We bury oil pipelines that already lie on the seabed in shallow, silty water, working from a crane barge.
We need a suspended jet and mass-flow trencher, which hangs from the crane and washes the soil from under the pipe without riding on it.

1. It lowers pipe of up to 559 mm, measured over the coating, by 1.5 m in several passes. It removes up to 1,000 m³ of silt an hour.
2. It works in 2 to 50 m of seawater that carries sand, stones and weed.
3. Between passes, the deck crew can change from a wide wash to one gathered under the pipe. They can also renew worn parts on deck. They have the crane and hand tools.
4. The deck supplies are fixed: two hydraulic packs of 444 kW each at up to 31.5 MPa; 300 m³/h of water at 270 m of head, from a hose with an EN 1092-1 DN125 PN40 flange; and 24 V with RS-485. All lines are 80 m long.
5. It weighs at most 12.5 t in air. The crane hook can be no more than 7.5 m above the deck on which the machine stands. At full power the slings must stay taut.
6. Its deck space is 6.5 m across the pipeline by 6 m along it, without hoses.
7. Whatever guides the pipe must take a sideways knock of 20 kN without yielding, and must not damage the coating.
8. The crew on deck must see depth, tilt, height above the bed and the shape of the finished trench.
9. We will order two machines a year, at a works cost of no more than €600,000 each without the deck equipment.
10. The builder is a steel and pipe fabricator with a general machine shop. It can't roll cones, and it can't bore a ring a metre across.

# The design

**Washing under the pipe**

I split the work: jets break the silt and a large, slow flow carries it off. If soil is to be about 4% of the stream, 1,000 m³/h of silt needs roughly 24,000 m³/h of water.

One pump for all of it would need a throat of about 1,350 mm. It would stand over the pipeline and blow on top of the pipe. Two pumps of 12,000 m³/h, one on each side, leave the middle open. Each has a 950 mm impeller and a 720 mm outlet. The outlet speed is 3.33 m³/s / 0.407 m² = 8.2 m/s, which is 3.4 m of head.

Upright pumps dig wide. With a spread of about 12 degrees a side, their streams would only join some 4 m below the outlets. Leaned 13.5 degrees toward each other, they join after about 1.1 m. Both settings are useful, so each pump sits in a cradle that swings from upright through leaning to level. Level is for service.

A hydraulic cylinder could tilt the cradle, but it would have to hold the pump's moment in sandy water and need more hoses. The setting only changes on deck, so bolts, pins and the crane will do. The thrust of 28 kN acts 683 mm from the pivot, which makes 19 kN m. Two 25 mm ball-lock pins at 180 mm radius take 53 kN each, and are rated at 315 kN. Three M24 bolts at each swivel clamp out the play. A turnbuckle ties the two drums together.

The jets lead. Ten 12.5 mm bores have 1,227 mm², so 300 m³/h leaves at 68 m/s. That uses 235 m of the 270 m of head and leaves 35 m for losses. Five nozzles fan out from the foot of each of two jet heads, with carbide inserts against sand. The shells are stock pipe, 406.4 x 12, and see 2.7 x 406 / 24 = 46 MPa around the wall.

**Staying down against the thrust**

Upright, the pumps push up with 56 kN and the jets with at most 6 kN. A 10 t steel machine weighs about 85 kN in seawater, so some 23 kN stays on the hook. Light sealed tubes would be wrong here: the bores of the main tubes and their ends alone would give 7 kN of lift. I use 325 x 25 pipe and let it flood.

The frame is two such tubes, 3,250 mm apart, with the cradles hung between them. The cradle pivots lie 110 mm along the tube from the lifting eyes, so the pumps' weight hardly bends the tubes. Down-turned ends carry bent-pipe bows that fend off the barge and the trench wall.

Four telescopic legs with skid shoes carry the machine on deck. They draw in by three steps of 180 mm, so that the jets can follow their cut down. If two legs take 11.2 t, each pin carries 55 kN in double shear, or 56 MPa.

**Driving an impeller in sand**

At 465 rpm each impeller needs 160 kW, or 3.3 kN m. The right pump has a 1.0 L/rev radial-piston motor on the shaft line, with 4.5 kN m at 31.5 MPa. The left has a 180 cm³ bent-axis motor on a 4.5:1 reducer, with 3.7 kN m. The reducer is rated at 7 kN m and the gear couplings at 7.5. The left drive has only 12% in hand before hose losses, and two kinds of drive mean two sets of spares.

The shaft is 316 stainless. At a 4.5 kN m stall, the 67 mm core between its two hub keyways sees 76 MPa in shear, against about 118 at yield. Fatigue at the keyways, with side load, is still to be worked out. Two 30220 taper roller bearings carry the thrust, and an NU220 close to the impeller carries side load. They sit in a turned steel casting that enters the column from below as a cartridge. A silicon carbide face seal keeps the oil in. A greased lip seal in front of it keeps sand off, and a compensator holds the oil 0.5 bar above the sea.

The throat is the awkward part, since the shop can't bore it. I roll a 316 wear ring of 956 mm bore and leave 5 mm all round it in the casing. Eight jack screws push it round and true to the rotor, for a tip gap of 2 to 4 mm. Four dog points then key it. The drum, outlet and tail cones are spun, because the shop can't roll them.

The impellers are sand-cast bronze, one of each hand. At two machines a year, simple patterns are the only special tooling I accept for them. Nearly everything else is S355 plate, cut and welded, or stock pipe. The elbows, the reducers and the manifold's end cap are standard butt-weld parts.

**Letting the pipe touch only polyurethane**

The jet heads lead and two bent guide horns trail. All four end in polyurethane fenders, 720 mm apart, which leaves 80 mm on each side of a 559 mm pipe.

A 20 kN knock on a horn acts up to 1,740 mm below its root, at the fender's foot. The 168 x 18 pipe has a section modulus of 288,000 mm³, so a knock along the pipeline bends the root with 121 MPa. A sideways one mostly twists it; twist and bending together give about 112 MPa. The same knock along the pipeline, at a jet head's foot, pulls about 30 kN on each of its two lower M20 bolts.

**Lines and sensors**

Each motor has a pressure hose, a return and a case drain. They are clamped on the near tube and lashed to a strain wire, so that no fitting carries the hanging hose. A profiling sonar trails on a boom behind the cut. Its cable leaves the right cradle through the hollow far trunnion, on the pivot's axis, so that a new setting doesn't pull it. A milled junction box serves the depth sensor, tilt sensor and altimeter.

Over the middle, the altimeter would read the pipeline. It hangs under the near rail, 1,200 mm to the left, and looks down between a jet head and a leg. The jet head's fender ends 420 mm to one side of its axis and the leg's shoe begins 475 mm to the other. Its cable runs along the inner face of the jet head's mount, clear of the cradle's swing.

**Building it and opening it again**

The side frames and cradles are welded first. Each cartridge is built on the bench and goes into its pump body from below, followed by the impeller, ring truing, outlet and drive. The jet heads and manifold are bolted to the near frame. The cradles slide onto the far trunnions, and the near frame closes on them. The pumps are lowered onto their decks, then legs, bows, sensors and hoses follow.

To reset a cradle, the crew parks the tie rod on its second pin, takes the cradle's ears with the crane, slackens the bolts and draws the lock pins. With the pump level, the outlet, impeller, ring and cartridge come out toward the middle. The hose clamp must be opened for that swing.

**Against the brief**

1. Pipe size: met, with 720 mm between fenders. Depth and soil rate: to be tested. With the legs drawn in, the fenders hold a 559 mm pipe to 80 mm a side only until it has sunk about 730 mm, and its top leaves them at 1,040 mm. Below that, the trench and the streams must keep it in line; if they don't, jet heads and horns must reach lower.
2. Deep water: to be tested at 50 m. At 2 m, with the shoes on the bed, the high edge of each leaning intake is only 0.1 m under the surface. I expect it to draw air there, so 2 m is missed at full flow. The pumps must run slower in such water, at a speed to be found by trial, which costs soil rate; if too little flow is left to dig, the first pass must be made with the pumps upright, whose rims then stand 1.58 m above the shoes and so 0.4 m under the surface. If they still draw too much air there, the drums must become shorter. Screens with 40 mm openings and side mesh with 44 mm openings keep out larger stones; wear by sand and clogging by weed are to be tested. They are no finger guard, so no diver may be near. Both hydraulic packs and the jet pump need a stop that can be padlocked, and it must be locked before a diver goes down or a hand goes into a pump on deck. Eight anodes on the cradles protect the steel there; no strap bonds the frame to them, so until one does, it relies on its paint.
3. Change of wash: met, with pin holes for both settings. Renewing worn parts on deck: to be tested. The cartridge comes out whole, but a new wear ring must be trued and have its four dog-point holes drilled in place. Digging with both pumps level would need an extra outlet piece, which isn't included.
4. Supplies: the water flange and 24 V with RS-485 are met. The full water flow isn't shown: the hose takes about 24 of the 35 m of head to lose, and manifold and nozzles may well take more than the other 11. Their losses must be worked out before release; 13 mm bores would need only 201 m. Oil pressure is to be tested too: I estimate 26.4 MPa at the deck for the right motor and 30.4 for the left, which is close to the limit. If the left goes over, it needs a larger motor.
5. Mass: to be weighed; my estimates run from 10 to 11.2 t. Hook height: met, with the top of the master link at 6.68 m. Taut slings: to be tested, with 23 kN calculated; each sling's share and the barge's heave must be worked out first.
6. Deck space: met, at 5.90 m over the bows and 5.3 m from shoe to sonar, pumps leaning.
7. Knock: met by the horns, whose nominal 121 MPa may rise to about 210 at the root, an estimate still to be tested, against 345 at yield for an 18 mm wall. The jet heads' mounts are to be tested with a knock straight sideways. The coating meets polyurethane first, but whether it survives the knock isn't shown: the contact pressure must be checked against what the buyer's coating bears.
8. Sensing: met for depth, tilt and height above the bed. The trench's shape is to be tested, since stirred-up silt may hide it from the sonar; the boom must then grow, within the 0.7 m of deck left. The altimeter's axis is 1,200 mm from the middle and the side of a 559 mm pipe 280 mm, so it meets the bed 920 mm beside the pipe.
9. Cost: not costed, which must be done before release. Stock pipe, cut plate, standard fittings and the screw-set ring serve it; the second kind of drive doesn't.
10. Shop limits: met. No cone is rolled and no metre-wide ring is bored.

**Still open**

The model that follows has none of these yet:
- Padlocked stops: missed so far. The packs and the jet pump are the buyer's, so the buyer must say how each can be locked off. They hold up the release.
- Intakes in 2 m of water: the trial needs the first machine, so it holds up that machine's handover.
- Bonding straps from cradles to frame: they must be drawn, and the anodes sized for both, before release.

design.py (build123d, millimetres) builds the pieces and their assembly, and ends with product, the parts list, where each made piece names the folder of its shop programs. Its other words: bodies: what moves as one, the first standing still; joins: how the copies of a body hold; joints: a tree, each at 0 in the pose drawn; after: joints that move first; holds_by: the pair that keeps a setting, or hand, or load; stops: copies that meet at the end of a range; couples: gears, screws, belts and cables; cables: drawn only; order: each copy with the way it comes from, and how far; show: about six seconds of the product at work; stands: false if it is held, hung or bolted down; mounted: what a wall, door or bench holds; comes_out: pulls right out; slack: loose by nature, but captive; yearly: how many are made in a year; spec: the ratings, loads, sizes and flows of such a product; drives: what moves each axis; tools: tool points with their payload; unit: two parts of one bought reducer or screw. Part 1 of 5:

FILE: design.py
"""Suspended jet and mass-flow pipeline trencher, in its vertical layout.

x runs along the main tubes and y along the pipeline: the jets lead at -y, the sonar trails at +y.
"""
import math

from build123d import *


# ---------------------------------------------------------------- side frames
TUBE_D, TUBE_WALL, TUBE_HALF = 325, 25, 2040
TUBE_Y, TUBE_Z, TUBE_R = 1625, 1800, TUBE_D / 2
VENT_D, VENT_X, FLOOD_D = 12, 1250, 40  # the frame's pipes and beams flood and vent
ELBOW_R, ELBOW_ANGLE, LEG_LENGTH = 457, 60, 590  # DN300 long-radius elbow
RAIL_D, RAIL_WALL, RAIL_HALF, RAIL_DROP = 159, 14, 1700, 585
END_CAP_T = 10
POST_D, POST_WALL, POST_X = 114, 8, 1595
SADDLE_X, SADDLE_W, SADDLE_HALF, SADDLE_TOP, SADDLE_BOTTOM, SADDLE_T = 765, 360, 220, 220, 190, 20
FACE_W, FACE_DROP, FACE_PITCH, FACE_ROWS = 500, 360, 210, (-315, -235)  # rows of bolt holes
MOUNT_DROP, MOUNT_ROWS, MOUNT_TOE = 770, (-710, -240), 60  # the near saddles run down past the rail and carry the jet heads
EYE_X, EYE_BASE, EYE_T, EYE_RISE, EYE_R, EYE_HOLE = 1815, 300, 40, 105, 60, 38  # takes a 12 t bow shackle
GUSSET_T, EYE_GUSSET_X, EYE_GUSSET_W, EYE_GUSSET_H = 16, 95, 110, 50
PIVOT_X, PIVOT_DROP = 1925, 120
BRACKET_W, BRACKET_T, BRACKET_DROP = 230, 30, 230
STUB_D, STUB_WALL, STUB_DROP = 168, 12, 270
SOCKET_W, SOCKET_WALL, SOCKET_R, SOCKET_H, COLLAR_W, COLLAR_BORE = 300, 12, 24, 915, 330, 276  # a landing leg slides in it
SOCKET_FLANGE_D, SOCKET_PCD, SOCKET_BOLTS, STAND_PCD, STAND_BOLTS, FLANGE_T = 380, 216, 8, 325, 12, 25
LANDING_D, LANDING_WALL, DEPTH_STEP, DEPTH_STEPS = 273, 10, 180, 3  # the legs are drawn in by a step for each deeper pass
LEG_PIN_Z, LEG_BOLT_Z, LEG_BOLT_D, LEG_SLOT_SPARE = 660, 880, 20, 10
SHOE_W, SHOE_FLAT, SHOE_BEND, SHOE_ANGLE, SHOE_TOE = 500, 600, 40, 30, 140
BOW_D, BOW_WALL, BOW_ANGLE, BOW_START, BOW_JOINT = 114, 10, 45, -60, 440
BOW_HALF, BOW_R = 650, 350
BOW_FLANGE_D, BOW_PCD, BOW_BOLTS, BOW_FLANGE_T = 200, 162, 6, 20
BOOM_D, BOOM_WALL, BOOM_LENGTH, BOOM_CABLE_AT = 102, 8, 1360, 300
BOOM_FLANGE_D, BOOM_PCD, THIN_T = 146, 124, 12
GROMMET_D, GROMMET_LIP = 24, 4
BRACE_DROP, BRACE_W, BRACE_FROM, BRACE_TO = 400, 85, 880, 1150
HORN_D, HORN_WALL, HORN_X, HORN_OUT, HORN_R, HORN_BACK_T = 168, 18, 680, 565, 280, 35  # wall and plate bear a knock of 20 kN on the fender
FENDER_GAP, FENDER_FOOT, FENDER_H, FENDER_LEAD = 720, 60, 520, 30  # all four fenders: a way for pipe of up to 559, narrower than between any steel
FENDER_D, FENDER_SEAT, HORN_KNEE, HORN_CRANK, HORN_FOOT, HORN_VENT_AT = 250, 100, 720, 25, 100, 100
PAD_W, PAD_B, PAD_T, PAD_PITCH, PAD_XS, PAD_OFF = 300, 70, 25, 260, (745, -1170), 25  # under the hose clamps
ANCHOR_XS, ANCHOR_OUT, ANCHOR_R, SLING_HOLE = (850, -1360, -300), 100, 35, 22  # eyes for the strain wires
FIT_UP = 0.1  # the root gap of a plate round a pipe
EDGE_BREAK = 0.5  # ground on the cut edges of painted plates before blasting

# ---------------------------------------------------------------- cradles
LEAN, SWING = 13.5, 90  # pumps from upright as set, and from upright to level
SWIVEL_R, SWIVEL_T, SWIVEL_BOLT_R, SWIVEL_BOLT, SWIVEL_SLOT, DISC_D, DISC_T = 150, 25, 108, 24, 26, 280, 25
TRUNNION_D, TRUNNION_BORE, TRUNNION_BOSS_D, TRUNNION_BOSS, BUSH_D = 90, 50, 150, 62.5, 100  # journal and bush
TRUNNION_PLAY, TRUNNION_PILOT_D, TRUNNION_PILOT = 0.8, 80, 15  # the play takes 0.7 degree of weld tilt
LOCK_R, LOCK_TAIL, PIN_D, PIN_HOLE, PIN_TIP, PIN_SPARE = 180, 220, 25, 25.5, 22, 10  # ball-lock pins, longer than their plates' tolerance
ARM_T, ARM_BOTTOM = 60, 640
BEAM_X, BEAM_W, BEAM_H, BEAM_TOP, BEAM_WALL, BEAM_R = 1965, 200, 400, 1060, 16, 32
BLOCK_IN, BLOCK_TOP, BLOCK_FROM, BLOCK_TO, BLOCK_R, BLOCK_T, BLOCK_SKIRT = 1740, 1220, 560, 1030, 200, 16, 900
DECK_HALF, DECK_HOLE, DECK_T, CHEEK_T, CHEEK_REACH, CHEEK_RISE = 640, 1130, 25, 25, 200, 30
CHEEK_EAR_R, CHEEK_EAR_HOLE = 60, 32  # takes a 6.5 t shackle
STAY_Z, STAY_D, STAY_LENGTH = 990, 24, 540
JACK_NUT_W, JACK_NUT_T = 60, 25
ANODE_YS, ANODE_PITCH, ANODE_SIZE = (-900, -300, 300, 900), 380, (90, 320, 55)
PIVOT_Z = TUBE_Z - PIVOT_DROP
SWIVEL_IN = TUBE_R + BRACKET_T + TRUNNION_BOSS  # from the tube's axis to the back of the swivel flange
ARM_Y = TUBE_Y - SWIVEL_IN - SWIVEL_T - DISC_T - ARM_T

# ---------------------------------------------------------------- pumps; heights run along the axis from the rim
PUMP_X, PUMP_Y, PUMP_Z = 1237, 230, 1740
RIM_D, RIM_BORE, SCREEN_PCD, SCREEN_SCREWS = 1300, 1230, 1266, 12
SCREEN_T, SCREEN_BORE, SCREEN_HOLE, SCREEN_PITCH, SCREEN_BORDER, SCREEN_BAR_H = 8, 362, 40, 46, 22, 40
CONE_T, CONE_BEND, DRUM_R0, DRUM_R1, DRUM_H = 6, 15, 530, 630, 450
RING_D, RING_BORE, RING_T = 1150, 960, 16
MESH_R, MESH_T, MESH_HOLE, MESH_PITCH, MESH_COLUMNS, MESH_ROWS = 520, 5, 44, 54, 9, 5
RIBS, RIB_OUT, RIB_SHELF, RIB_FOOT, RIB_KNEE, RIB_EYE = 6, 560, 80, -600, 40, (218, -40)
SEAT_Z, SEAT_D, SEAT_PCD, SEAT_BOLTS, DOWEL_D = -760, 1250, 1190, 12, 16
THROAT_D, WEAR_T, WEAR_H, CASING_T, CASING_H = 956, 15, 273, 12, 275
WEAR_PLAY, WEAR_SCREWS, WEAR_SCREW_D, WEAR_SCREW_LENGTH = 5, 8, 16, 30  # the play takes 5 mm of ovality in each shell and 2.5 of weld shift
WEAR_DOGS, WEAR_DOG_Z, WEAR_DOG_LENGTH, DOG_D, DOG_H, DOG_HOLE, DOG_IN = 4, 55, 35, 12, 8, 12.2, 7  # ISO 4028 M16, below the blades' track
OUTLET_FLANGE_D, OUTLET_PCD, OUTLET_BOLTS, OUTLET_FLANGE_T = 1120, 1060, 24, 20
OUTLET_D, OUTLET_R0, OUTLET_R1, OUTLET_H = 720, 375, 480, 410
TAIL_R0, TAIL_R1, TAIL_H, TAIL_T, TAIL_Z = 70, 186, 320, 4, -1335
VANES, VANE_T, VANE_Z, VANE_H, VANE_LIP_R = 7, 10, -1310, 160, (195, 445)
VANE_NECK, VANE_BEND, VANE_ANGLE, VANE_LIP = 12, 20, 28, 85
COLUMN_D, COLUMN_WALL, COLUMN_RING_T, COLUMN_FOOT = 356, 12, 40, -730
HEAD_RIGHT, HEAD_LEFT = 400, 110  # top of the column
HEAD_PILOT, HEAD_SPIGOT, HEAD_SEAL_D, HEAD_PCD, HEAD_SCREWS, PORT_ANGLE, BLEED_ANGLE = 200, 10, 224, 318, 10, 144, 180
CAN_D, CAN_H, CAN_R, CAN_ANGLE, CAN_FOOT_D, CAN_PCD, SHELF_Z = 125, 340, 270, 112, 174, 152, 20
LUG_R, LUG_Z, LUG_END, LUG_BASE, LUG_GAP = 650, -260, 32, 130, 36
PARK_R, PARK_ANGLE = 60, 80  # raised so far from square to its drum, the tie rod rests on a second pin
TIE_D, TIE_WALL, TIE_HALF = 48, 5, 320  # the barrel of a turnbuckle
TIE_SCREW_D, TIE_PITCH, TIE_SCREW_LENGTH, TIE_NECK, TIE_EYE_D, TIE_NUT_AF, TIE_NUT_H, JAM_NUT_H = 30, 3.5, 280, 50, 60, 46, 25.6, 15  # M30
TIE_GRIP, TIE_THREAD, TIE_THREAD_LENGTH = 60, 20, 27  # ISO 7379
CASING_Z = SEAT_Z - FLANGE_T - CASING_H
CASING_R = THROAT_D / 2 + WEAR_T + WEAR_PLAY
OUTLET_Z = CASING_Z - OUTLET_FLANGE_T - OUTLET_H

# ---------------------------------------------------------------- rotor and cartridge
IMPELLER_D, IMPELLER_Z, BLADES, BLADE_PITCH, BLADE_WRAP = 950, -1000, 4, 920, 68
BLADE_ROOT_T, BLADE_TIP_T, BLADE_EDGE_T, BLADE_FILLET = 38, 16, 8, 10  # measured along the axis
HUB_D, HUB_H, HUB_WALL, HUB_WEB, HUB_BOSS_D, HUB_BOSS_H, HUB_BORE, DRAFT = 380, 210, 32, 28, 156, 140, 85, 1.5  # the wall feeds the blades' roots from the risers
HUB_DRAIN_D, HUB_DRAIN_PCD, HUB_WASHER_D, SAND_HOLE_D, SAND_HOLE_Z = 14, 240, 130, 20, 40
BEARING_BORE, BEARING_D, ROLLER_Z, ROLLER_W, TAPER_Z, TAPER_W = 100, 180, -739, 34, -320, 37  # NU220 and 30220
SEAL_D, SHAFT_BODY_D, COUPLED_D, NUT_D, LOCKNUT_D = 95, 115, 80, 64, 95
SHAFT_BOTTOM, SHAFT_TOP, COUPLING_Z, COUPLING_D, COUPLING_HUB_D, END_FLOAT = -1050, -90, -224, 165, 116, 3
TEETH, TOOTH_MODULE, TOOTH_FROM, TOOTH_TO, TOOTH_PLAY, COUPLING_LAP = 44, 3, 20, 45, 0.3, 10  # the gear couplings
KEY_W, KEY_H, KEY_SUNK, KEY_RISE, KEY_LENGTH, KEY_END = 22, 14, 9, 5.4, 125, 67.5  # DIN 6885
HOUSING_FLANGE_D, HOUSING_PILOT, HOUSING_D, HOUSING_BORE, HOUSING_PCD, HOUSING_SCREWS = 286, 230, 224, 160, 260, 12
CAP_T, CAP_SPIGOT, CAP_PCD, CAP_SCREWS, GLAND_T, GLAND_BODY_D, GLAND_BOTTOM, GLAND_SCREWS = 15, 8, 202, 6, 30, 180, -850, 8
FACE_SEAL_D, FACE_SEAL_Z, FACE_SEAL_H, LIP_SEAL_D, LIP_SEAL_H = 125, -828, 20, 120, 12
SLEEVE_H, SLEEVE_LEAD, PULLER_GROOVE, SEAL_LEAD, SEAL_LEAD_ANGLE = 24, 3, (92, 3, 3), 5, 20  # the lip's wear sleeve; the O-rings' lead-in to ISO 3601-2
OIL_WAY_D, GREASE_WAY_R, GREASE_D, WAY_PLUG_D, FINE_PITCH, FINE_THREAD = 12, 75, 5, 8, 1, 8
LINE_D, LINE_WALL, LINE_BEND, LINE_ANGLE, LINE_STRAIGHT, LINE_SOCKET, UNION_H, UNION_NUT = 12, 2, 30, 60, 24, 12, 45, 15  # the grease and drain lines; ISO 8434-1 12 L unions
SERVICE_R, SERVICE_W, SERVICE_FOOT, SERVICE_PITCH = 575, 32, (80, 16), 54  # their blocks outside the mesh
CORD, GROOVE_W, GROOVE_DEPTH, LEAD_IN, SLIP, PILOT_PLAY, WASHER_T = 4, 5.4, 3, 1, 0.05, 0.2, 12
BEARING_SEAT = BEARING_D - 0.05  # N7
DRIVE_SHAFT, REDUCER_H, REDUCER_D, RATIO, MOTOR_SPIGOT, MOTOR_PCD = 190, 230, 280, 4.5, 180, 224  # ISO 3019-2
SPLINE_D, SPLINE_FLATS, SPLINE_PLAY, SUN_FLOAT = 50, 44, 0.2, 0.5  # DIN 5480 W50 x 2, with its tip clearance a side, and the sun's end float
RADIAL_D, RADIAL_H, PORT_PITCH, PORT_BOLTS = 400, 176, 90, (31.8, 66.7)  # SAE J518 1 1/4 inch ports
HOUSING_Z = COLUMN_FOOT - FLANGE_T
HOUSING_TOP = TAPER_Z + 2 * TAPER_W + CAP_SPIGOT
SHIM_T = 1  # chosen at assembly, for 0.1 of end play in the taper bearings
CAP_Z = HOUSING_TOP + SHIM_T
COUPLING_HUB_H = SHAFT_TOP - COUPLING_Z

# ---------------------------------------------------------------- jet system
PIPE_D, PIPE_WALL, HEADER_Z, HEADER_GAP, JOINT_X = 89, 7, 2035, 290, 320
GASKET_T, GASKET_FREE = 2.5, 3  # as squeezed and as cut
BRANCH_FLANGE_D, BRANCH_PCD, PIPE_BOLTS = 200, 160, 8  # EN 1092-1 DN80 PN40
INLET_D, INLET_WALL, INLET_R, INLET_Z, RISER_BELOW = 133, 8, 190, 2335, 75
RISER_CAP_H, BEVEL, CORNER_BEVEL, ROOT_FACE = 76, 30, 37.5, 2  # EN 10253-2 cap; ISO 9692-1 edges for full-penetration welds
INLET_FLANGE_D, INLET_PCD = 270, 220  # EN 1092-1 DN125 PN40
LINK_D, LINK_WALL, LINK_X = 60, 5, 190
JET_LEG_X, JET_LEG_R = 596, 220
JET_X, JET_Y, JET_D, JET_WALL, JET_TOP, JET_LID_D, JET_LID_T = 570, -1050, 406.4, 12, 1665, 430, 35
JET_NECK, JET_CONE_H, LANCE_D, LANCE_WALL = 960, 356, 273, 16  # a DN400 x DN250 reducer
DOME_Z, DOME_INSIDE_R, DOME_FLOOR_D, DOME_NECK, DOME_TAPER = 230, 110, 50, 50, (5, 35)  # the nozzle head
NOZZLE_FAN, NOZZLE_SEAT_R = (60, 36, 12, -12, -36), 134  # degrees from plumb toward the pipeline
JET_BASE_W, JET_BASE_H, JET_RIB_GAP = 280, 580, 530
BAND_W, BAND_T, BAND_SUNK, BAND_ZS, FENDER_SLIT, FAN_WINDOW = 32, 1, 20, (250, 420), 8, (64, 150)  # the jet heads' fenders
NOZZLE_THREAD, NOZZLE_PITCH, NOZZLE_AF, NOZZLE_HEX, NOZZLE_SHANK = 26.44, 1.814, 36, 20, 24  # G3/4
NOZZLE_BORE, INSERT_D, INSERT_H, JET_BORE, NOZZLE_SEAL_T = 15, 18, 30, 12.5, 2.5
TAIL_PIECE_D, TAIL_PIECE_LENGTH = 150, 190
REST_X, REST_IN, REST_W = 150, 80, 120
REST_BAR_H, REST_CLEAR = 50, 30  # the rest stays so far from each inlet bolt's axis
FRONT_Y, REAR_Y = JET_Y - HEADER_GAP / 2, JET_Y + HEADER_GAP / 2
FACE_Y = -TUBE_Y + SADDLE_HALF + SADDLE_T  # the near saddles' mounting face

# ---------------------------------------------------------------- sensors and rigging
BOX_X, BOX_Y, BOX_Z, BOX_W, BOX_H, BOX_R, LID_T = -365, -1270, 2195, 145, 90, 20, 15
BOX_BORE, BOX_FLOOR, BOX_SCREW_PITCH, BOX_PORT_Z, BOX_PORT_D = 110, 12, 112, 58, 16
LID_RING, LID_CORD, LID_GROOVE_W, LID_GROOVE_DEPTH = 122, 3, 4.2, 2.3
BOARD_W, BOARD_B, BOARD_T, BOARD_PITCH, STANDOFF_H = 80, 62, 1.6, (70, 52), 10
TRAY_T, TRAY_BEND, TRAY_X, TRAY_W, TRAY_FOOT = 10, 15, -570, 100, 1940
ALTIMETER_X, ALTIMETER_IN, ALTIMETER_D, ALTIMETER_PCD, ALTIMETER_PLATE_W = -1200, 230, 50, 80, 110  # it looks down beside the pipeline, between a jet head and a leg
BOARD_PLUGS, PLUG_H = [(-30, 0), (0, -24), (30, 0)], 10  # J1 to J3
CONNECTOR_H, FITTING_THREAD, ALTIMETER_H, SONAR_BACK = 60, 18, 80, 130
HOSE_D, DRAIN_HOSE_D, OIL_HOSE_D, SIGNAL_D, JET_HOSE_D, JET_HOSE_R = 56, 32, 12, 12, 135, 450  # DN38 and DN19 oil hose, DN125 water hose
HOSE_END_H, DRAIN_NIPPLE_H, OIL_NIPPLE_H = 215, 120, 45
CLAMP_H, CLAMP_B, CLAMP_SQUEEZE = 80, 60, 0.03  # the bores are smaller than their lines by this share
WIRE_D, LASHING_D = 12, 8
FAIRLEAD_D, FAIRLEAD_RISE, FAIRLEAD_XS, FAIRLEAD_ANGLE, FAIRLEAD_REACH, FAIRLEAD_R = 16, 80, (1380, 1600), 46, 420, 200  # under the sonar's cable
LEAD_BEND = 45  # of the sonar's cable behind the trunnion
BUNDLES, BUNDLE_SPREAD = [[(1165, -290, 2290), (1050, -560, 2210), (770, -1150, 2170)], [(-1190, -450, 2145), (-1240, -1000, 2040)]], 1.05  # the middle of each hose bundle
BIGHT_START, BIGHT_R, BIGHT_SKEW, BIGHT_END, BIGHT_DRIFT = (100, 30), 260, 14, 880, (150, -190)  # compact spiral hose to ISO 18752 bends to 250
HOOK_Z, ROPE_D, LOOP_R, LOOP_LENGTH, FERRULE_D, FERRULE_LENGTH = 6500, 28, 55, 300, 66, 230
SHACKLE_BAR, SHACKLE_JAW, SHACKLE_R, SHACKLE_RISE, SHACKLE_PIN, SHACKLE_EAR = 32, 51, 57.5, 95, 35, 76
MASTER_R, MASTER_BAR, SUB_R, SUB_BAR = 150, 50, 110, 40

# Metric threads: pitch, across flats, bolt head, nut, cap-screw head, its key, clearance hole
METRIC = {
    3: (0.5, 5.5, 2, 2.4, 5.5, 2.5, 3.2), 8: (1.25, 13, 5.3, 6.8, 13, 6, 9), 10: (1.5, 16, 6.4, 8.4, 16, 8, 11),
    12: (1.75, 18, 7.5, 10.8, 18, 10, 13.5), 16: (2, 24, 10, 14.8, 24, 14, 18),
    20: (2.5, 30, 12.5, 18, 30, 17, 22), 24: (3, 36, 15, 21.5, 36, 19, 26),
}
PITCH = {d: row[0] for d, row in METRIC.items()}
CLEAR = {d: row[6] for d, row in METRIC.items()}
ON_BASE = (Align.CENTER, Align.CENTER, Align.MIN)
FROM_TOP = (Align.CENTER, Align.CENTER, Align.MAX)
BOTH = (-1, 1)


# ================================================================ helpers
def sin(angle):
    return math.sin(math.radians(angle))


def cos(angle):
    return math.cos(math.radians(angle))


def tan(angle):
    return math.tan(math.radians(angle))


def at(origin, z=(0, 0, 1), x=None):
    """A place with its z along the given way."""
    return Location(Plane(origin=origin, x_dir=x or ((0, 1, 0) if z[0] and not z[1] else (1, 0, 0)), z_dir=z))


def in_xz(x, y, z, t, flip=1):
    """A plate of thickness t, upright along x and centred on y; flip = -1 turns it over."""
    return at((x, y + flip * t / 2, z), (0, -flip, 0), (flip, 0, 0))


def in_yz(x, y, z, t, flip=1):
    """A plate of thickness t, upright along y and centred on x."""
    return at((x - flip * t / 2, y, z), (flip, 0, 0), (0, flip, 0))


def each(parents, places):
    return [parent * place for parent in parents for place in places]


def circle_of(count, diameter, start=None):
    """Points on a pitch circle; by default they straddle the x axis."""
    start = 180 / count if start is None else start
    return [(diameter / 2 * cos(start + 360 * k / count), diameter / 2 * sin(start + 360 * k / count)) for k in range(count)]


def on_level(points, z, flip=False):
    """Screws at these points, with their heads above level z, or below it."""
    return [Pos(x, y, z) * Rot(180 * flip, 0, 0) for x, y in points]


def blind_threads(places, d, depth):
    """Tapped holes in the current part, each drilled three pitches deeper than its thread."""
    with Locations(*places):
        Cylinder(d / 2, depth, align=FROM_TOP, mode=Mode.SUBTRACT)
        Cylinder((d - PITCH[d]) / 2, depth + 3 * PITCH[d], align=FROM_TOP, mode=Mode.SUBTRACT)


def stepped(steps, end, bore=False, lead=LEAD_IN):
    """Outline (r, z) of a shaft or bore from its steps (diameter, starts at), with a lead-in on each outer corner."""
    way, points = (-1 if bore else 1), []
    for k, (d, z0) in enumerate(steps):
        z1 = steps[k + 1][1] if k + 1 < len(steps) else end
        proud = lambda j: not 0 <= j < len(steps) or way * (d - steps[j][0]) > 2 * lead
        points += [(d / 2 - way * lead, z0), (d / 2, z0 + lead)] if lead and proud(k - 1) else [(d / 2, z0)]
        points += [(d / 2, z1 - lead), (d / 2 - way * lead, z1)] if lead and proud(k + 1) else [(d / 2, z1)]
    return points


def seal_mouth(d, z):
    """The start (r, z) of a bore that an O-ring enters from below."""
    return [(d / 2 + SEAL_LEAD * tan(SEAL_LEAD_ANGLE), z), (d / 2, z + SEAL_LEAD)]


def section(outside, inside=None):
    """The half section of a round piece, to be revolved about z."""
    inside = inside or [(0, outside[0][1]), (0, outside[-1][1])]
    with BuildSketch(Plane.XZ) as half:
        Polygon(*outside, *reversed(inside), align=None)
    return half.sketch


def spun_section(hole_d, r0, r1, height, t):
    """The wall of a spun cone, whose inside rises from a flat at z = 0."""
    with BuildSketch(Plane.XZ) as wall:
        with BuildLine():
            FilletPolyline((hole_d / 2, 0), (r0, 0), (r1, height), radius=CONE_BEND)
            offset(amount=t, side=Side.RIGHT)
        make_face()
    return wall.sketch


def ring_plate(outside_d, bore, t, *patterns):
    """A flat ring with patterns (points, diameter) of through holes."""
    with BuildPart() as ring:
        with BuildSketch():
            Circle(outside_d / 2)
            if bore:
                Circle(bore / 2, mode=Mode.SUBTRACT)
            for points, d in patterns:
                with Locations(*points):
                    Circle(d / 2, mode=Mode.SUBTRACT)
        extrude(amount=t)
    return ring.part


def pipe(d, wall, start, end, copes=(), holes=()):
    """A pipe along z. Copes (z, radius) fit it to pipes that cross along y; holes (z, way, diameter) pierce one wall."""
    with BuildPart() as tube:
        with BuildSketch(Plane.XY.offset(start)):
            Circle(d / 2)
            Circle(d / 2 - wall, mode=Mode.SUBTRACT)
        extrude(amount=end - start)
        for z, radius in copes:
            with Locations((0, 0, z)):
                Cylinder(radius, 2 * d, rotation=(90, 0, 0), mode=Mode.SUBTRACT)
        for z, way, hole_d in holes:
            with Locations(at((0, 0, z), way)):
                Cylinder(hole_d / 2, d, align=ON_BASE, mode=Mode.SUBTRACT)
    return tube.part


def weld_edge(d, wall, z, way, angle=BEVEL):
    """The outside (r, z) of a pipe's end, bevelled down to its root face; way is 1 at an upper end and -1 at a lower one."""
    return [(d / 2, z - way * (wall - ROOT_FACE) * tan(angle)), (d / 2 - wall + ROOT_FACE, z)][::way]


def bevelled(d, wall, start, end, top=BEVEL):
    """Outside and inside of a pressure pipe, whose ends are welded right through from outside: a TIG root, then MAG."""
    return weld_edge(d, wall, start, -1) + weld_edge(d, wall, end, 1, top), [(d / 2 - wall, start), (d / 2 - wall, end)]


def cope_start(d, radius):
    """Where a pipe's horns end, from the axis of the pipe that it is coped to."""
    return math.ceil(math.sqrt(radius**2 - (d / 2) ** 2))


def bent_pipe(d, wall, corners, radius, holes=()):
    """A pipe bent through the corners; holes (place, diameter) pierce both walls."""
    with BuildPart() as tube:
        with BuildLine() as centre:
            FilletPolyline(*corners, radius=radius)
        for run in centre.edges():
            with BuildSketch(Plane(origin=run @ 0, z_dir=run % 0)):
                Circle(d / 2)
                Circle(d / 2 - wall, mode=Mode.SUBTRACT)
            sweep(path=run)
        for place, hole_d in holes:
            with Locations(place):
                Cylinder(hole_d / 2, 2 * d, mode=Mode.SUBTRACT)
    return tube.part


def elbow(d, wall, radius, angle):
    """A butt-weld elbow that starts along +x and turns down."""
    with BuildPart() as bend:
        with BuildSketch(Plane.YZ):
            Circle(d / 2)
            Circle(d / 2 - wall, mode=Mode.SUBTRACT)
        revolve(axis=Axis((0, 0, -radius), (0, 1, 0)), revolution_arc=angle)
    return bend.part


def keyway(d, z, side=1):
    """A DIN 6885 keyway in the current shaft, toward +x or -x."""
    with BuildSketch(Plane(origin=(side * (d / 2 - KEY_SUNK), 0, z), x_dir=(0, 0, 1), z_dir=(side, 0, 0))) as slot:
        SlotOverall(KEY_LENGTH, KEY_W)
    extrude(slot.sketch, amount=KEY_H, mode=Mode.SUBTRACT)


def hub_keyways(d, height, count):
    with PolarLocations(d / 2 + KEY_RISE, count):
        Box(d / 2, KEY_W, height, align=(Align.MAX, Align.CENTER, Align.MIN), mode=Mode.SUBTRACT)


def grooves(rows):
    """Turned grooves (root diameter, from z, width) in the current part."""
    for root, z, width in rows:
        revolve(section([(root / 2 + 8, z), (root / 2 + 8, z + width)], [(root / 2, z), (root / 2, z + width)]), Axis.Z, mode=Mode.SUBTRACT)


def hexagon(flats, height):
    """A hexagon on z = 0 with both rims turned off."""
    corner, edge = flats / 2 / cos(30), flats * 0.062
    with BuildPart() as block:
        with BuildSketch():
            RegularPolygon(corner, 6)
        extrude(amount=height)
        revolve(section([(flats / 2, 0), (corner + 0.01, edge), (corner + 0.01, height - edge), (flats / 2, height)]), Axis.Z, mode=Mode.INTERSECT)
    return block.part


def make_bolt(d, length):
    with BuildPart() as bolt:
        add(hexagon(METRIC[d][1], METRIC[d][2]))
        revolve(section([(d / 2 - 0.6, -length), (d / 2, 0.6 - length), (d / 2, 0)]), Axis.Z)
    return bolt.part


def make_cap_screw(d, length):
    head_d, key, tip = *METRIC[d][4:6], min(0.6, 0.12 * d)
    with BuildPart() as screw:
        revolve(section([(d / 2 - tip, -length), (d / 2, tip - length), (d / 2, 0), (head_d / 2, 0), (head_d / 2, 0.9 * d), (0.44 * head_d, d)]), Axis.Z)
        with BuildSketch(Plane.XY.offset(d)):
            RegularPolygon(key / 2, 6, major_radius=False)
        extrude(amount=-0.55 * d, mode=Mode.SUBTRACT)
    return screw.part


def make_nut(d, flats=None, height=None):
    with BuildPart() as nut:
        add(hexagon(flats or METRIC[d][1], height or METRIC[d][3]))
        Hole(d / 2)
    return nut.part


def make_o_ring(bore, cord):
    with BuildPart() as ring:
        Torus((bore + cord) / 2, cord / 2)
    return ring.part


def turned(outside, inside=None):
    with BuildPart() as piece:
        revolve(section(outside, inside), Axis.Z)
    return piece.part


AT = {}  # the places of each piece's copies

# ================================================================ side frames
# A side frame's origin lies on its main tube's axis, with +y toward the middle of the machine.
SIDES = [Pos(0, -TUBE_Y, TUBE_Z), Pos(0, TUBE_Y, TUBE_Z) * Rot(0, 0, 180)]
NEAR = SIDES[0]
CORNERS = each(SIDES, [Pos(s * PIVOT_X, 0, 0) for s in BOTH])
SADDLES = each(SIDES, [Pos(s * SADDLE_X, 0, 0) for s in BOTH])
EYES = each(SIDES, [Pos(s * EYE_X, 0, 0) for s in BOTH])
ELBOW_END = (TUBE_HALF + ELBOW_R * sin(ELBOW_ANGLE), -ELBOW_R * (1 - cos(ELBOW_ANGLE)))
LEGS = each(SIDES, [at((s * ELBOW_END[0], 0, ELBOW_END[1]), (s * cos(ELBOW_ANGLE), 0, -sin(ELBOW_ANGLE)), (0, -1, 0)) for s in BOTH])
ALONG_X = at((0, 0, 0), (1, 0, 0), (0, 0, 1))  # a pipe along x, with its own x upward
DOWNWARD = at((0, 0, 0), (0, 0, -1), (0, 1, 0))  # a pipe that hangs under a main tube
TUBE_HOLES = [(s * VENT_X, (1, 0, 0), VENT_D) for s in BOTH]
POST_ENDS = (cope_start(POST_D, TUBE_R), RAIL_DROP - cope_start(POST_D, RAIL_D / 2))
POST_COPES = [(0, TUBE_R), (RAIL_DROP, RAIL_D / 2)]
POST_HOLES = [(z, (0, 1, 0), VENT_D) for z in (TUBE_R + 40, RAIL_DROP - RAIL_D / 2 - 40)]
STUB_HOLES = [(STUB_DROP - 50, (0, 1, 0), VENT_D)]
SOCKET_TOP, LEG_TRAVEL = TUBE_Z - STUB_DROP - FLANGE_T - THIN_T, DEPTH_STEPS * DEPTH_STEP
SOCKET_FOOT, LANDING_TOP = SOCKET_TOP - SOCKET_H, SOCKET_TOP - LEG_TRAVEL
LANDING_HOLES = [(THIN_T + 1.5 * FLOOD_D, (0, 1, 0), FLOOD_D), *[(LEG_PIN_Z - k * DEPTH_STEP, (s, 0, 0), PIN_HOLE) for s in BOTH for k in range(DEPTH_STEPS + 1)]]
LEG_SLOT_W, LEG_SLOT_LENGTH = CLEAR[LEG_BOLT_D], LEG_TRAVEL + LEG_BOLT_D + LEG_SLOT_SPARE
LEG_SLOT_Z = LEG_BOLT_Z + (LEG_BOLT_D - LEG_SLOT_LENGTH + PIN_HOLE - PIN_D) / 2
LEG_BOLT = at((0, -SOCKET_W / 2, LEG_BOLT_Z - SOCKET_FOOT), (0, -1, 0))  # on the socket
LEG_PIN_HOLES = [at((s * SOCKET_W / 2, 0, LEG_PIN_Z - SOCKET_FOOT), (s, 0, 0)) for s in BOTH]
SOCKET_POINTS = circle_of(SOCKET_BOLTS, SOCKET_PCD)
SWIVEL_POINTS = circle_of(3, 2 * SWIVEL_BOLT_R, 90)
LOCK_HALF = (SWING - LEAN) / 2
SWIVEL_ARC = SWING - math.degrees((SWIVEL_SLOT - SWIVEL_BOLT) / SWIVEL_BOLT_R)


def make_main_tube():
    return pipe(TUBE_D, TUBE_WALL, -TUBE_HALF, TUBE_HALF, holes=TUBE_HOLES)


def make_tube_leg():
    return pipe(TUBE_D, TUBE_WALL, 0, LEG_LENGTH)


def end_cap(d, wall):
    """It lies on half the pipe's wall, which leaves a corner for the weld."""
    return ring_plate(d - wall, FLOOD_D, END_CAP_T)


def make_leg_cap():
    return end_cap(TUBE_D, TUBE_WALL)


def make_rail():
    return pipe(RAIL_D, RAIL_WALL, -RAIL_HALF, RAIL_HALF)


def make_rail_cap():
    return end_cap(RAIL_D, RAIL_WALL)


def make_rail_post():
    return pipe(POST_D, POST_WALL, *POST_ENDS, POST_COPES, POST_HOLES)


def make_saddle_side():
    with BuildPart() as side:
        with BuildSketch():
            with Locations((0, SADDLE_TOP)):
                Rectangle(2 * SADDLE_HALF, SADDLE_TOP + SADDLE_BOTTOM, align=(Align.CENTER, Align.MAX))
            Circle(TUBE_R + FIT_UP, mode=Mode.SUBTRACT)
        extrude(amount=SADDLE_T)
    return side.part


def make_mount_side():
    """The side of a near saddle: it ties the tube to the rail, and backs the jet head's face over its whole height."""
    heel = -RAIL_D / 3
    with BuildPart() as side:
        with BuildSketch():
            Polygon(
                (-SADDLE_HALF, SADDLE_TOP), (-SADDLE_HALF, -SADDLE_BOTTOM), (heel, RAIL_D / 2 - RAIL_DROP), (heel, -RAIL_DROP), (RAIL_D / 2, -RAIL_DROP),
                (SADDLE_HALF - MOUNT_TOE, -MOUNT_DROP), (SADDLE_HALF, -MOUNT_DROP), (SADDLE_HALF, SADDLE_TOP), align=None)
            Circle(TUBE_R + FIT_UP, mode=Mode.SUBTRACT)
            with Locations((0, -RAIL_DROP)):
                Circle(RAIL_D / 2 + FIT_UP, mode=Mode.SUBTRACT)
        extrude(amount=SADDLE_T)
    return side.part


def face_plate(drop, rows):
    with BuildPart() as face:
        with BuildSketch() as outline:
            with Locations((0, SADDLE_TOP)):
                Rectangle(FACE_W, SADDLE_TOP + drop, align=(Align.CENTER, Align.MAX))
            fillet(outline.vertices(), 15)
            with Locations(*[(k * FACE_PITCH, z) for k in (-1, 0, 1) for z in rows]):
                Circle(CLEAR[20] / 2, mode=Mode.SUBTRACT)
        extrude(amount=SADDLE_T)
    return face.part


def make_saddle_face():
    return face_plate(FACE_DROP, FACE_ROWS)


def make_mount_face():
    """A jet head is bolted to it above and below the rail."""
    return face_plate(MOUNT_DROP, MOUNT_ROWS)


def flat_bar(length, width, t):
    with BuildPart() as bar:
        with BuildSketch():
            Rectangle(length, width, align=(Align.CENTER, Align.MIN))
        extrude(amount=t)
    return bar.part


def make_saddle_back():
    """It takes a guide horn's root moment to the saddle's sides."""
    return flat_bar(FACE_W, SADDLE_TOP + SADDLE_BOTTOM, HORN_BACK_T)


def make_mount_back():
    return flat_bar(FACE_W, SADDLE_TOP + SADDLE_BOTTOM, SADDLE_T)


def make_saddle_rib():
    return flat_bar(SADDLE_W - 2 * SADDLE_T, SADDLE_TOP - TUBE_R, SADDLE_T)


def make_lifting_eye():
    """The origin is the shackle's hole."""
    foot, toe = -EYE_RISE, 25
    with BuildPart() as eye:
        with BuildSketch():
            with BuildLine():
                tangent = (EYE_R * cos(42), EYE_R * sin(42))
                Polyline((-tangent[0], tangent[1]), (-EYE_BASE / 2, foot + toe), (-EYE_BASE / 2, foot), (EYE_BASE / 2, foot), (EYE_BASE / 2, foot + toe), tangent)
                RadiusArc(tangent, (-tangent[0], tangent[1]), -EYE_R)
            make_face()
        extrude(amount=EYE_T)
        Hole(EYE_HOLE / 2)
    return eye.part


def make_eye_gusset():
    with BuildPart() as gusset:
        with BuildSketch():
            Polygon((EYE_T / 2, 0), (EYE_GUSSET_W, 0), (EYE_GUSSET_W, TUBE_R - 25), (EYE_T / 2 + 15, TUBE_R + EYE_GUSSET_H), (EYE_T / 2, TUBE_R + EYE_GUSSET_H), align=None)
            Circle(TUBE_R, mode=Mode.SUBTRACT)
        extrude(amount=GUSSET_T)
    return gusset.part


def make_bracket_face():
    with BuildPart() as face:
        with BuildSketch():
            with Locations((0, -BRACKET_DROP)):
                Rectangle(BRACKET_W, BRACKET_DROP + 15, align=(Align.CENTER, Align.MIN))
            with Locations((0, -PIVOT_DROP)):
                Circle(TRUNNION_PILOT_D / 2 + 1, mode=Mode.SUBTRACT)
        extrude(amount=BRACKET_T)
    return face.part


def make_bracket_gusset():
    with BuildPart() as gusset:
        with BuildSketch():
            Polygon((-40, -70), (-40, -TUBE_R - 20), (60, -BRACKET_DROP), (TUBE_R, -BRACKET_DROP), (TUBE_R, -70), align=None)
            Circle(TUBE_R, mode=Mode.SUBTRACT)
        extrude(amount=GUSSET_T)
    return gusset.part


TRUNNION_END = TRUNNION_BOSS + SWIVEL_T + DISC_T + ARM_T
TRUNNION_OUTSIDE = stepped([(TRUNNION_PILOT_D, -TRUNNION_PILOT), (TRUNNION_BOSS_D, 0), (TRUNNION_D - TRUNNION_PLAY, TRUNNION_BOSS)], TRUNNION_END)
TRUNNION_INSIDE = stepped([(TRUNNION_BORE, -TRUNNION_PILOT)], TRUNNION_END, bore=True)


def make_trunnion():
    """Stainless, so that it runs wet in its bronze bush. It is set in line from the cradle at the trial assembly, and then welded."""
    return turned(TRUNNION_OUTSIDE, TRUNNION_INSIDE)


def lock_points(*angles):
    """Pin holes round a pivot, by their angle from plumb toward -x."""
    return [(-LOCK_R * sin(angle), -LOCK_R * cos(angle)) for angle in angles]


def round_head(radius, drop):
    """A round head on the origin, with a square tail below it."""
    with BuildSketch() as outline:
        Rectangle(2 * radius, drop, align=(Align.CENTER, Align.MAX))
        fillet(outline.vertices().group_by(Axis.Y)[0], 20)
        Circle(radius)
    return outline.sketch


FLANGE_LOCKS = lock_points(-LOCK_HALF, -LEAN, LOCK_HALF)  # for the pump leaning, upright and level
ARM_LOCKS = lock_points(-LOCK_HALF, 0, LOCK_HALF)  # the outer hole serves leaning and level, the middle one upright


def make_swivel_flange():
    """Its +x points outboard. The slots' ends stop the cradle upright and level; a pin through its tail holds each setting.
    It is welded while bolted to the cradle's disc, so that the two seat; their faces are kept greased."""
    with BuildPart() as flange:
        with BuildSketch():
            add(round_head(SWIVEL_R, LOCK_TAIL))
            Circle(TRUNNION_D / 2 + 0.5, mode=Mode.SUBTRACT)
            with PolarLocations(0, 3, start_angle=LEAN - SWING / 2):
                SlotArc(CenterArc((0, 0), SWIVEL_BOLT_R, 90 - SWIVEL_ARC / 2, SWIVEL_ARC), SWIVEL_SLOT, mode=Mode.SUBTRACT)
        extrude(amount=SWIVEL_T)
        with Locations(*FLANGE_LOCKS):
            Hole(PIN_HOLE / 2)
    return flange.part


def make_socket_stub():
    return pipe(STUB_D, STUB_WALL, cope_start(STUB_D, TUBE_R), STUB_DROP, [(0, TUBE_R)], STUB_HOLES)


def make_socket_flange():
    """With the socket off, the outer holes bolt the side frame down for transport."""
    return ring_plate(SOCKET_FLANGE_D, FLOOD_D, FLANGE_T, (SOCKET_POINTS, 16), (circle_of(STAND_BOLTS, STAND_PCD, 0), CLEAR[16]))


def make_socket_lid():
    with BuildPart() as lid:
        with BuildSketch():
            RectangleRounded(SOCKET_W, SOCKET_W, SOCKET_R)
            Circle(FLOOD_D / 2, mode=Mode.SUBTRACT)
            with Locations(*SOCKET_POINTS):
                Circle(CLEAR[16] / 2, mode=Mode.SUBTRACT)
        extrude(amount=THIN_T)
    return lid.part


def make_socket():
    with BuildPart() as socket:
        with BuildSketch():
            RectangleRounded(SOCKET_W, SOCKET_W, SOCKET_R)
            RectangleRounded(SOCKET_W - 2 * SOCKET_WALL, SOCKET_W - 2 * SOCKET_WALL, SOCKET_R - SOCKET_WALL, mode=Mode.SUBTRACT)
        extrude(amount=SOCKET_H)
        with Locations(*LEG_PIN_HOLES):
            Hole(PIN_HOLE / 2, 2 * SOCKET_WALL)
        with Locations(LEG_BOLT):
            Hole(LEG_BOLT_D / 2, 2 * SOCKET_WALL)
    return socket.part


def make_socket_collar():
    """It closes the socket's mouth round the leg, and takes the side load of a dragging shoe to all four walls."""
    with BuildPart() as collar:
        with BuildSketch():
            RectangleRounded(COLLAR_W, COLLAR_W, SOCKET_R + (COLLAR_W - SOCKET_W) / 2)
            Circle(COLLAR_BORE / 2, mode=Mode.SUBTRACT)
        extrude(amount=THIN_T)
    return collar.part


def make_landing_leg():
    """A pin through the socket carries it at each depth. The leg bolt runs in its slot, which keeps the holes in line and the leg from dropping out.
    It is reset with its shoe on a block, while the crane raises or lowers the frame."""
    with BuildPart() as leg:
        add(pipe(LANDING_D, LANDING_WALL, THIN_T, LANDING_TOP, holes=LANDING_HOLES))
        with BuildSketch(Plane.XZ):
            with Locations((0, LEG_SLOT_Z)):
                SlotOverall(LEG_SLOT_LENGTH, LEG_SLOT_W, rotation=90)
        extrude(amount=LANDING_D, mode=Mode.SUBTRACT)
    return leg.part


def make_skid_shoe():
    """As set for the first pass, the four shoes lie 60 under the fenders and nozzles and 200 under the outlets (80 with the pumps upright).
    With the legs drawn right in they ride on the trench's shoulders, and nozzles and fenders reach 480 below them; with the pumps upright the last step isn't used."""
    with BuildPart() as shoe:
        with BuildSketch(Plane.YZ):
            with BuildLine():
                sole = Line((-SHOE_FLAT / 2, THIN_T), (SHOE_FLAT / 2, THIN_T))
                for end, s in ((sole @ 0, -1), (sole @ 1, 1)):
                    bend = JernArc(end, (s, 0), SHOE_BEND, s * SHOE_ANGLE)
                    PolarLine(bend @ 1, SHOE_TOE, 90 - s * (90 - SHOE_ANGLE))
                offset(amount=THIN_T, side=Side.RIGHT)
            make_face()
        extrude(amount=SHOE_W / 2, both=True)
    return shoe.part


def make_anchor_eye():
    """The origin is the rail's axis; the eye points down and outward."""
    with BuildPart() as eye:
        with BuildSketch():
            Polygon((0, 0), (-RAIL_D / 2 - 10, 0), (-ANCHOR_OUT - ANCHOR_R, -ANCHOR_OUT), (-ANCHOR_OUT, -ANCHOR_OUT - ANCHOR_R), (0, -RAIL_D / 2 - 10), align=None)
            with Locations((-ANCHOR_OUT, -ANCHOR_OUT)):
                Circle(ANCHOR_R)
                Circle(SLING_HOLE / 2, mode=Mode.SUBTRACT)
            Circle(RAIL_D / 2, mode=Mode.SUBTRACT)
        extrude(amount=GUSSET_T)
    return eye.part


AT["Main tube"] = each(SIDES, [ALONG_X])
AT["Tube elbow"] = each(SIDES, [Rot(0, 0, turn) * Pos(TUBE_HALF, 0, 0) for turn in (180, 0)])
AT["Tube leg"] = LEGS
AT["Leg cap"] = each(LEGS, [Pos(0, 0, LEG_LENGTH)])
AT["Rail"] = each(SIDES, [Pos(0, 0, -RAIL_DROP) * ALONG_X])
AT["Rail cap"] = each(SIDES, [at((s * RAIL_HALF, 0, -RAIL_DROP), (s, 0, 0)) for s in BOTH])
AT["Rail post"] = each(SIDES, [Pos(k * POST_X, 0, 0) * DOWNWARD for k in (-1, 0, 1)])
AT["Mount side"], AT["Saddle side"] = [each(pair, [in_yz(s * (SADDLE_W - SADDLE_T) / 2, 0, 0, SADDLE_T) for s in BOTH]) for pair in (SADDLES[:2], SADDLES[2:])]
AT["Mount face"], AT["Saddle face"] = [each(pair, [in_xz(0, SADDLE_HALF + SADDLE_T / 2, 0, SADDLE_T)]) for pair in (SADDLES[:2], SADDLES[2:])]
AT["Mount back"], AT["Saddle back"] = [each(pair, [in_xz(0, -SADDLE_HALF - t / 2, -SADDLE_BOTTOM, t)]) for pair, t in ((SADDLES[:2], SADDLE_T), (SADDLES[2:], HORN_BACK_T))]
AT["Saddle rib"] = each(SADDLES, [in_xz(0, 0, TUBE_R, SADDLE_T)])
AT["Lifting eye"] = each(EYES, [in_xz(0, 0, TUBE_R + EYE_RISE, EYE_T)])
AT["Eye gusset"] = each(EYES, [in_yz(s * EYE_GUSSET_X, 0, 0, GUSSET_T, flip) for s in BOTH for flip in BOTH])
AT["Bracket face"] = each(CORNERS, [in_xz(0, TUBE_R + BRACKET_T / 2, 0, BRACKET_T)])
AT["Bracket gusset"] = each(CORNERS, [in_yz(s * (BRACKET_W - GUSSET_T) / 2, 0, 0, GUSSET_T) for s in BOTH])
AT["Trunnion"] = each(CORNERS, [at((0, TUBE_R + BRACKET_T, -PIVOT_DROP), (0, 1, 0))])
AT["Swivel flange"] = each(SIDES, [in_xz(s * PIVOT_X, SWIVEL_IN + SWIVEL_T / 2, -PIVOT_DROP, SWIVEL_T, s) for s in BOTH])
AT["Socket stub"] = each(CORNERS, [DOWNWARD])
AT["Socket flange"] = each(CORNERS, [Pos(0, 0, -STUB_DROP - FLANGE_T)])
AT["Socket lid"] = each(AT["Socket flange"], [Pos(0, 0, -THIN_T)])
AT["Socket"] = each(AT["Socket lid"], [Pos(0, 0, -SOCKET_H)])
AT["Socket collar"] = each(AT["Socket"], [Pos(0, 0, -THIN_T)])
AT["Socket bolt"] = each(AT["Socket lid"], on_level(SOCKET_POINTS, 0, flip=True))
AT["Landing leg"] = AT["Skid shoe"] = each(CORNERS, [Pos(0, 0, -TUBE_Z)])
AT["Leg bolt"] = each(AT["Socket"], [LEG_BOLT])
AT["Leg pin"] = [socket * hole for socket, hole in zip(AT["Socket"], 2 * LEG_PIN_HOLES)]
AT["Anchor eye"] = [NEAR * in_yz(x, 0, -RAIL_DROP, GUSSET_T) for x in ANCHOR_XS]

# ---------------------------------------------------------------- bows, which fend off the barge's side and the trench wall
BOW_POINTS = circle_of(BOW_BOLTS, BOW_PCD, 0)

BOW_STUBS = each(LEGS, [Pos(0, 0, BOW_START) * Rot(0, -BOW_ANGLE, 0)])
BOW_REACH = BOW_JOINT + BOW_FLANGE_T
BOW_END = (TUBE_Y - BOW_REACH * sin(BOW_ANGLE), BOW_START + BOW_REACH * cos(BOW_ANGLE))
BOW_DEPTH = BOW_END[1] + (BOW_END[0] - BOW_HALF) / tan(BOW_ANGLE)
BOW_CORNERS = [(-BOW_END[0], BOW_END[1]), (-BOW_HALF, BOW_DEPTH), (BOW_HALF, BOW_DEPTH), BOW_END]
BOW_STUB_HOLES = [(BOW_JOINT - 80, (0, 1, 0), VENT_D)]


def bow_cope():
    """The stub's end (x, z) from the side: its inner edge lies on the leg, and its outer edge opens for the weld."""
    inner = BOW_D / 2 - BOW_WALL
    xs = [-BOW_D / 2 - 5, *[inner * k / 3 for k in range(-3, 4)], BOW_D / 2 + 5]
    return [(x, (math.sqrt(TUBE_R**2 - max(inner**2 - x**2, 0)) + x * cos(BOW_ANGLE)) / sin(BOW_ANGLE)) for x in xs]


def make_bow_stub():
    cope = bow_cope()
    with BuildPart() as stub:
        add(pipe(BOW_D, BOW_WALL, 100, BOW_JOINT - BOW_FLANGE_T, holes=BOW_STUB_HOLES))
        with BuildSketch(Plane.XZ):
            Polygon((cope[0][0], 0), (cope[-1][0], 0), *reversed(cope), align=None)
        extrude(amount=BOW_D, both=True, mode=Mode.SUBTRACT)
    return stub.part


def make_bow_flange():
    return ring_plate(BOW_FLANGE_D, BOW_D - 2 * BOW_WALL, BOW_FLANGE_T, (BOW_POINTS, CLEAR[16]))


def make_bow():
    return bent_pipe(BOW_D, BOW_WALL, BOW_CORNERS, BOW_R, [(Pos(0, BOW_DEPTH, 0), VENT_D)])


AT["Bow stub"] = BOW_STUBS
AT["Bow flange"] = each(BOW_STUBS, [Pos(0, 0, BOW_JOINT - BOW_FLANGE_T), Pos(0, 0, BOW_JOINT)])
AT["Bow"] = [at((s * ELBOW_END[0], 0, TUBE_Z + ELBOW_END[1]), (sin(ELBOW_ANGLE) * s, 0, cos(ELBOW_ANGLE)), (0, -s, 0)) for s in BOTH]
AT["Bow bolt"] = each(BOW_STUBS, on_level(BOW_POINTS, BOW_REACH))
AT["Bow nut"] = each(BOW_STUBS, on_level(BOW_POINTS, BOW_JOINT - BOW_FLANGE_T, flip=True))

# ---------------------------------------------------------------- sonar boom and guide horns, on the far frame
BOOM = at((0, TUBE_Y, TUBE_Z), (0, 1, 0), (0, 0, 1))
BOOM_POINTS = circle_of(4, BOOM_PCD)
BOOM_HOLES = [(BOOM_CABLE_AT, (0, 1, 0), GROMMET_D), *[(BOOM_CABLE_AT + BOOM_D, (s, 0, 0), VENT_D) for s in BOTH]]
FENDER_X, FENDER_Z, HORN_Y = (FENDER_GAP + FENDER_D) / 2, FENDER_FOOT + FENDER_H / 2, TUBE_Y + SADDLE_HALF + HORN_BACK_T
HORN_IN = FENDER_X - HORN_X
HORN_CORNERS = [(0, 0, 0), (HORN_OUT, 0, 0), (HORN_OUT, -HORN_KNEE, 0), (HORN_OUT, HORN_IN / tan(HORN_CRANK) - HORN_KNEE, HORN_IN), (HORN_OUT, HORN_FOOT - TUBE_Z, HORN_IN)]
HORN_HOLES = [(Pos(HORN_OUT, FENDER_Z - TUBE_Z, HORN_IN) * Rot(0, 90, 0), CLEAR[12]), (Pos(HORN_VENT_AT, 0, 0) * Rot(90, 0, 0), VENT_D)]


def make_boom():
    return pipe(BOOM_D, BOOM_WALL, cope_start(BOOM_D, TUBE_R), BOOM_LENGTH, [(0, TUBE_R)], BOOM_HOLES)


def make_boom_grommet():
    outside = stepped([(GROMMET_D, -BOOM_WALL - GROMMET_LIP), (GROMMET_D + 2 * GROMMET_LIP, 0)], GROMMET_LIP)
    return turned(outside, stepped([(SIGNAL_D + 0.5, -BOOM_WALL - GROMMET_LIP)], GROMMET_LIP, bore=True, lead=2))


def make_boom_flange():
    return ring_plate(BOOM_FLANGE_D, 77, THIN_T, (BOOM_POINTS, 8))


def make_boom_brace():
    with BuildPart() as brace:
        with BuildSketch():
            Polygon((POST_D / 2, -BRACE_DROP), (BRACE_TO, -BOOM_D / 2 - 15), (BRACE_TO, -BOOM_D / 2), (BRACE_FROM, -BOOM_D / 2), (POST_D / 2, BRACE_W - BRACE_DROP), align=None)
        extrude(amount=THIN_T)
    return brace.part


def make_guide_horn():
    """The right one; under water it is cranked in toward the pipeline. A fillet of 18 all round welds it to its saddle."""
    return bent_pipe(HORN_D, HORN_WALL, HORN_CORNERS, HORN_R, HORN_HOLES)


def make_left_horn():
    with BuildPart() as horn:
        add(make_guide_horn())
        mirror(about=Plane.XY, mode=Mode.REPLACE)
    return horn.part


def make_horn_cap():
    return end_cap(HORN_D, HORN_WALL)


def make_fender():
    with BuildPart() as fender:
        revolve(section(stepped([(FENDER_D, -FENDER_H / 2)], FENDER_H / 2, lead=FENDER_LEAD), stepped([(HORN_D + 0.6, -FENDER_H / 2)], FENDER_H / 2, bore=True)), Axis.Z)
        with Locations(*[at((0, s * FENDER_D / 2, 0), (0, s, 0)) for s in BOTH]):
            CounterBoreHole(CLEAR[12] / 2, 15, FENDER_D / 2 - FENDER_SEAT, FENDER_D / 2)
    return fender.part


def make_sonar():
    with BuildPart() as sonar:
        revolve(section(stepped([(24, -SONAR_BACK), (76, -100), (BOOM_FLANGE_D, 0), (76, THIN_T)], 130)), Axis.Z)
        with Locations(*BOOM_POINTS):
            Hole(CLEAR[8] / 2)
        with Locations((0, 0, 130)):
            Cylinder(10.05, 40, align=FROM_TOP, mode=Mode.SUBTRACT)
    return sonar.part


def make_sonar_head():
    with BuildPart() as head:
        revolve(section([(10, 90), (10, 130.5), (37, 130.5), (37, 205), (22, 225)]), Axis.Z)
        with Locations((-41, 0, 168)):
            Box(20, 60, 50, mode=Mode.SUBTRACT)  # the transducer's window
    return head.part


AT["Boom"] = [BOOM]
AT["Boom flange"] = [BOOM * Pos(0, 0, BOOM_LENGTH)]
AT["Boom grommet"] = [BOOM * at((0, BOOM_D / 2, BOOM_CABLE_AT), (0, 1, 0))]
AT["Boom brace"] = [in_yz(0, TUBE_Y, TUBE_Z, THIN_T)]
AT["Left horn"], AT["Guide horn"] = [[in_yz(s * HORN_X, HORN_Y, TUBE_Z, 0)] for s in BOTH]
AT["Fender"] = [Pos(s * FENDER_X, HORN_Y + HORN_OUT, FENDER_Z) for s in BOTH]
AT["Horn cap"] = each(AT["Fender"], [at((0, 0, HORN_FOOT - FENDER_Z), (0, 0, -1))])
AT["Fender nut"], AT["Fender screw"] = [each(AT["Fender"], [at((0, s * FENDER_SEAT, 0), (0, s, 0))]) for s in BOTH]
AT["Sonar"] = AT["Sonar head"] = [BOOM * Pos(0, 0, BOOM_LENGTH + THIN_T)]
AT["Sonar screw"] = each(AT["Sonar"], on_level(BOOM_POINTS, THIN_T))
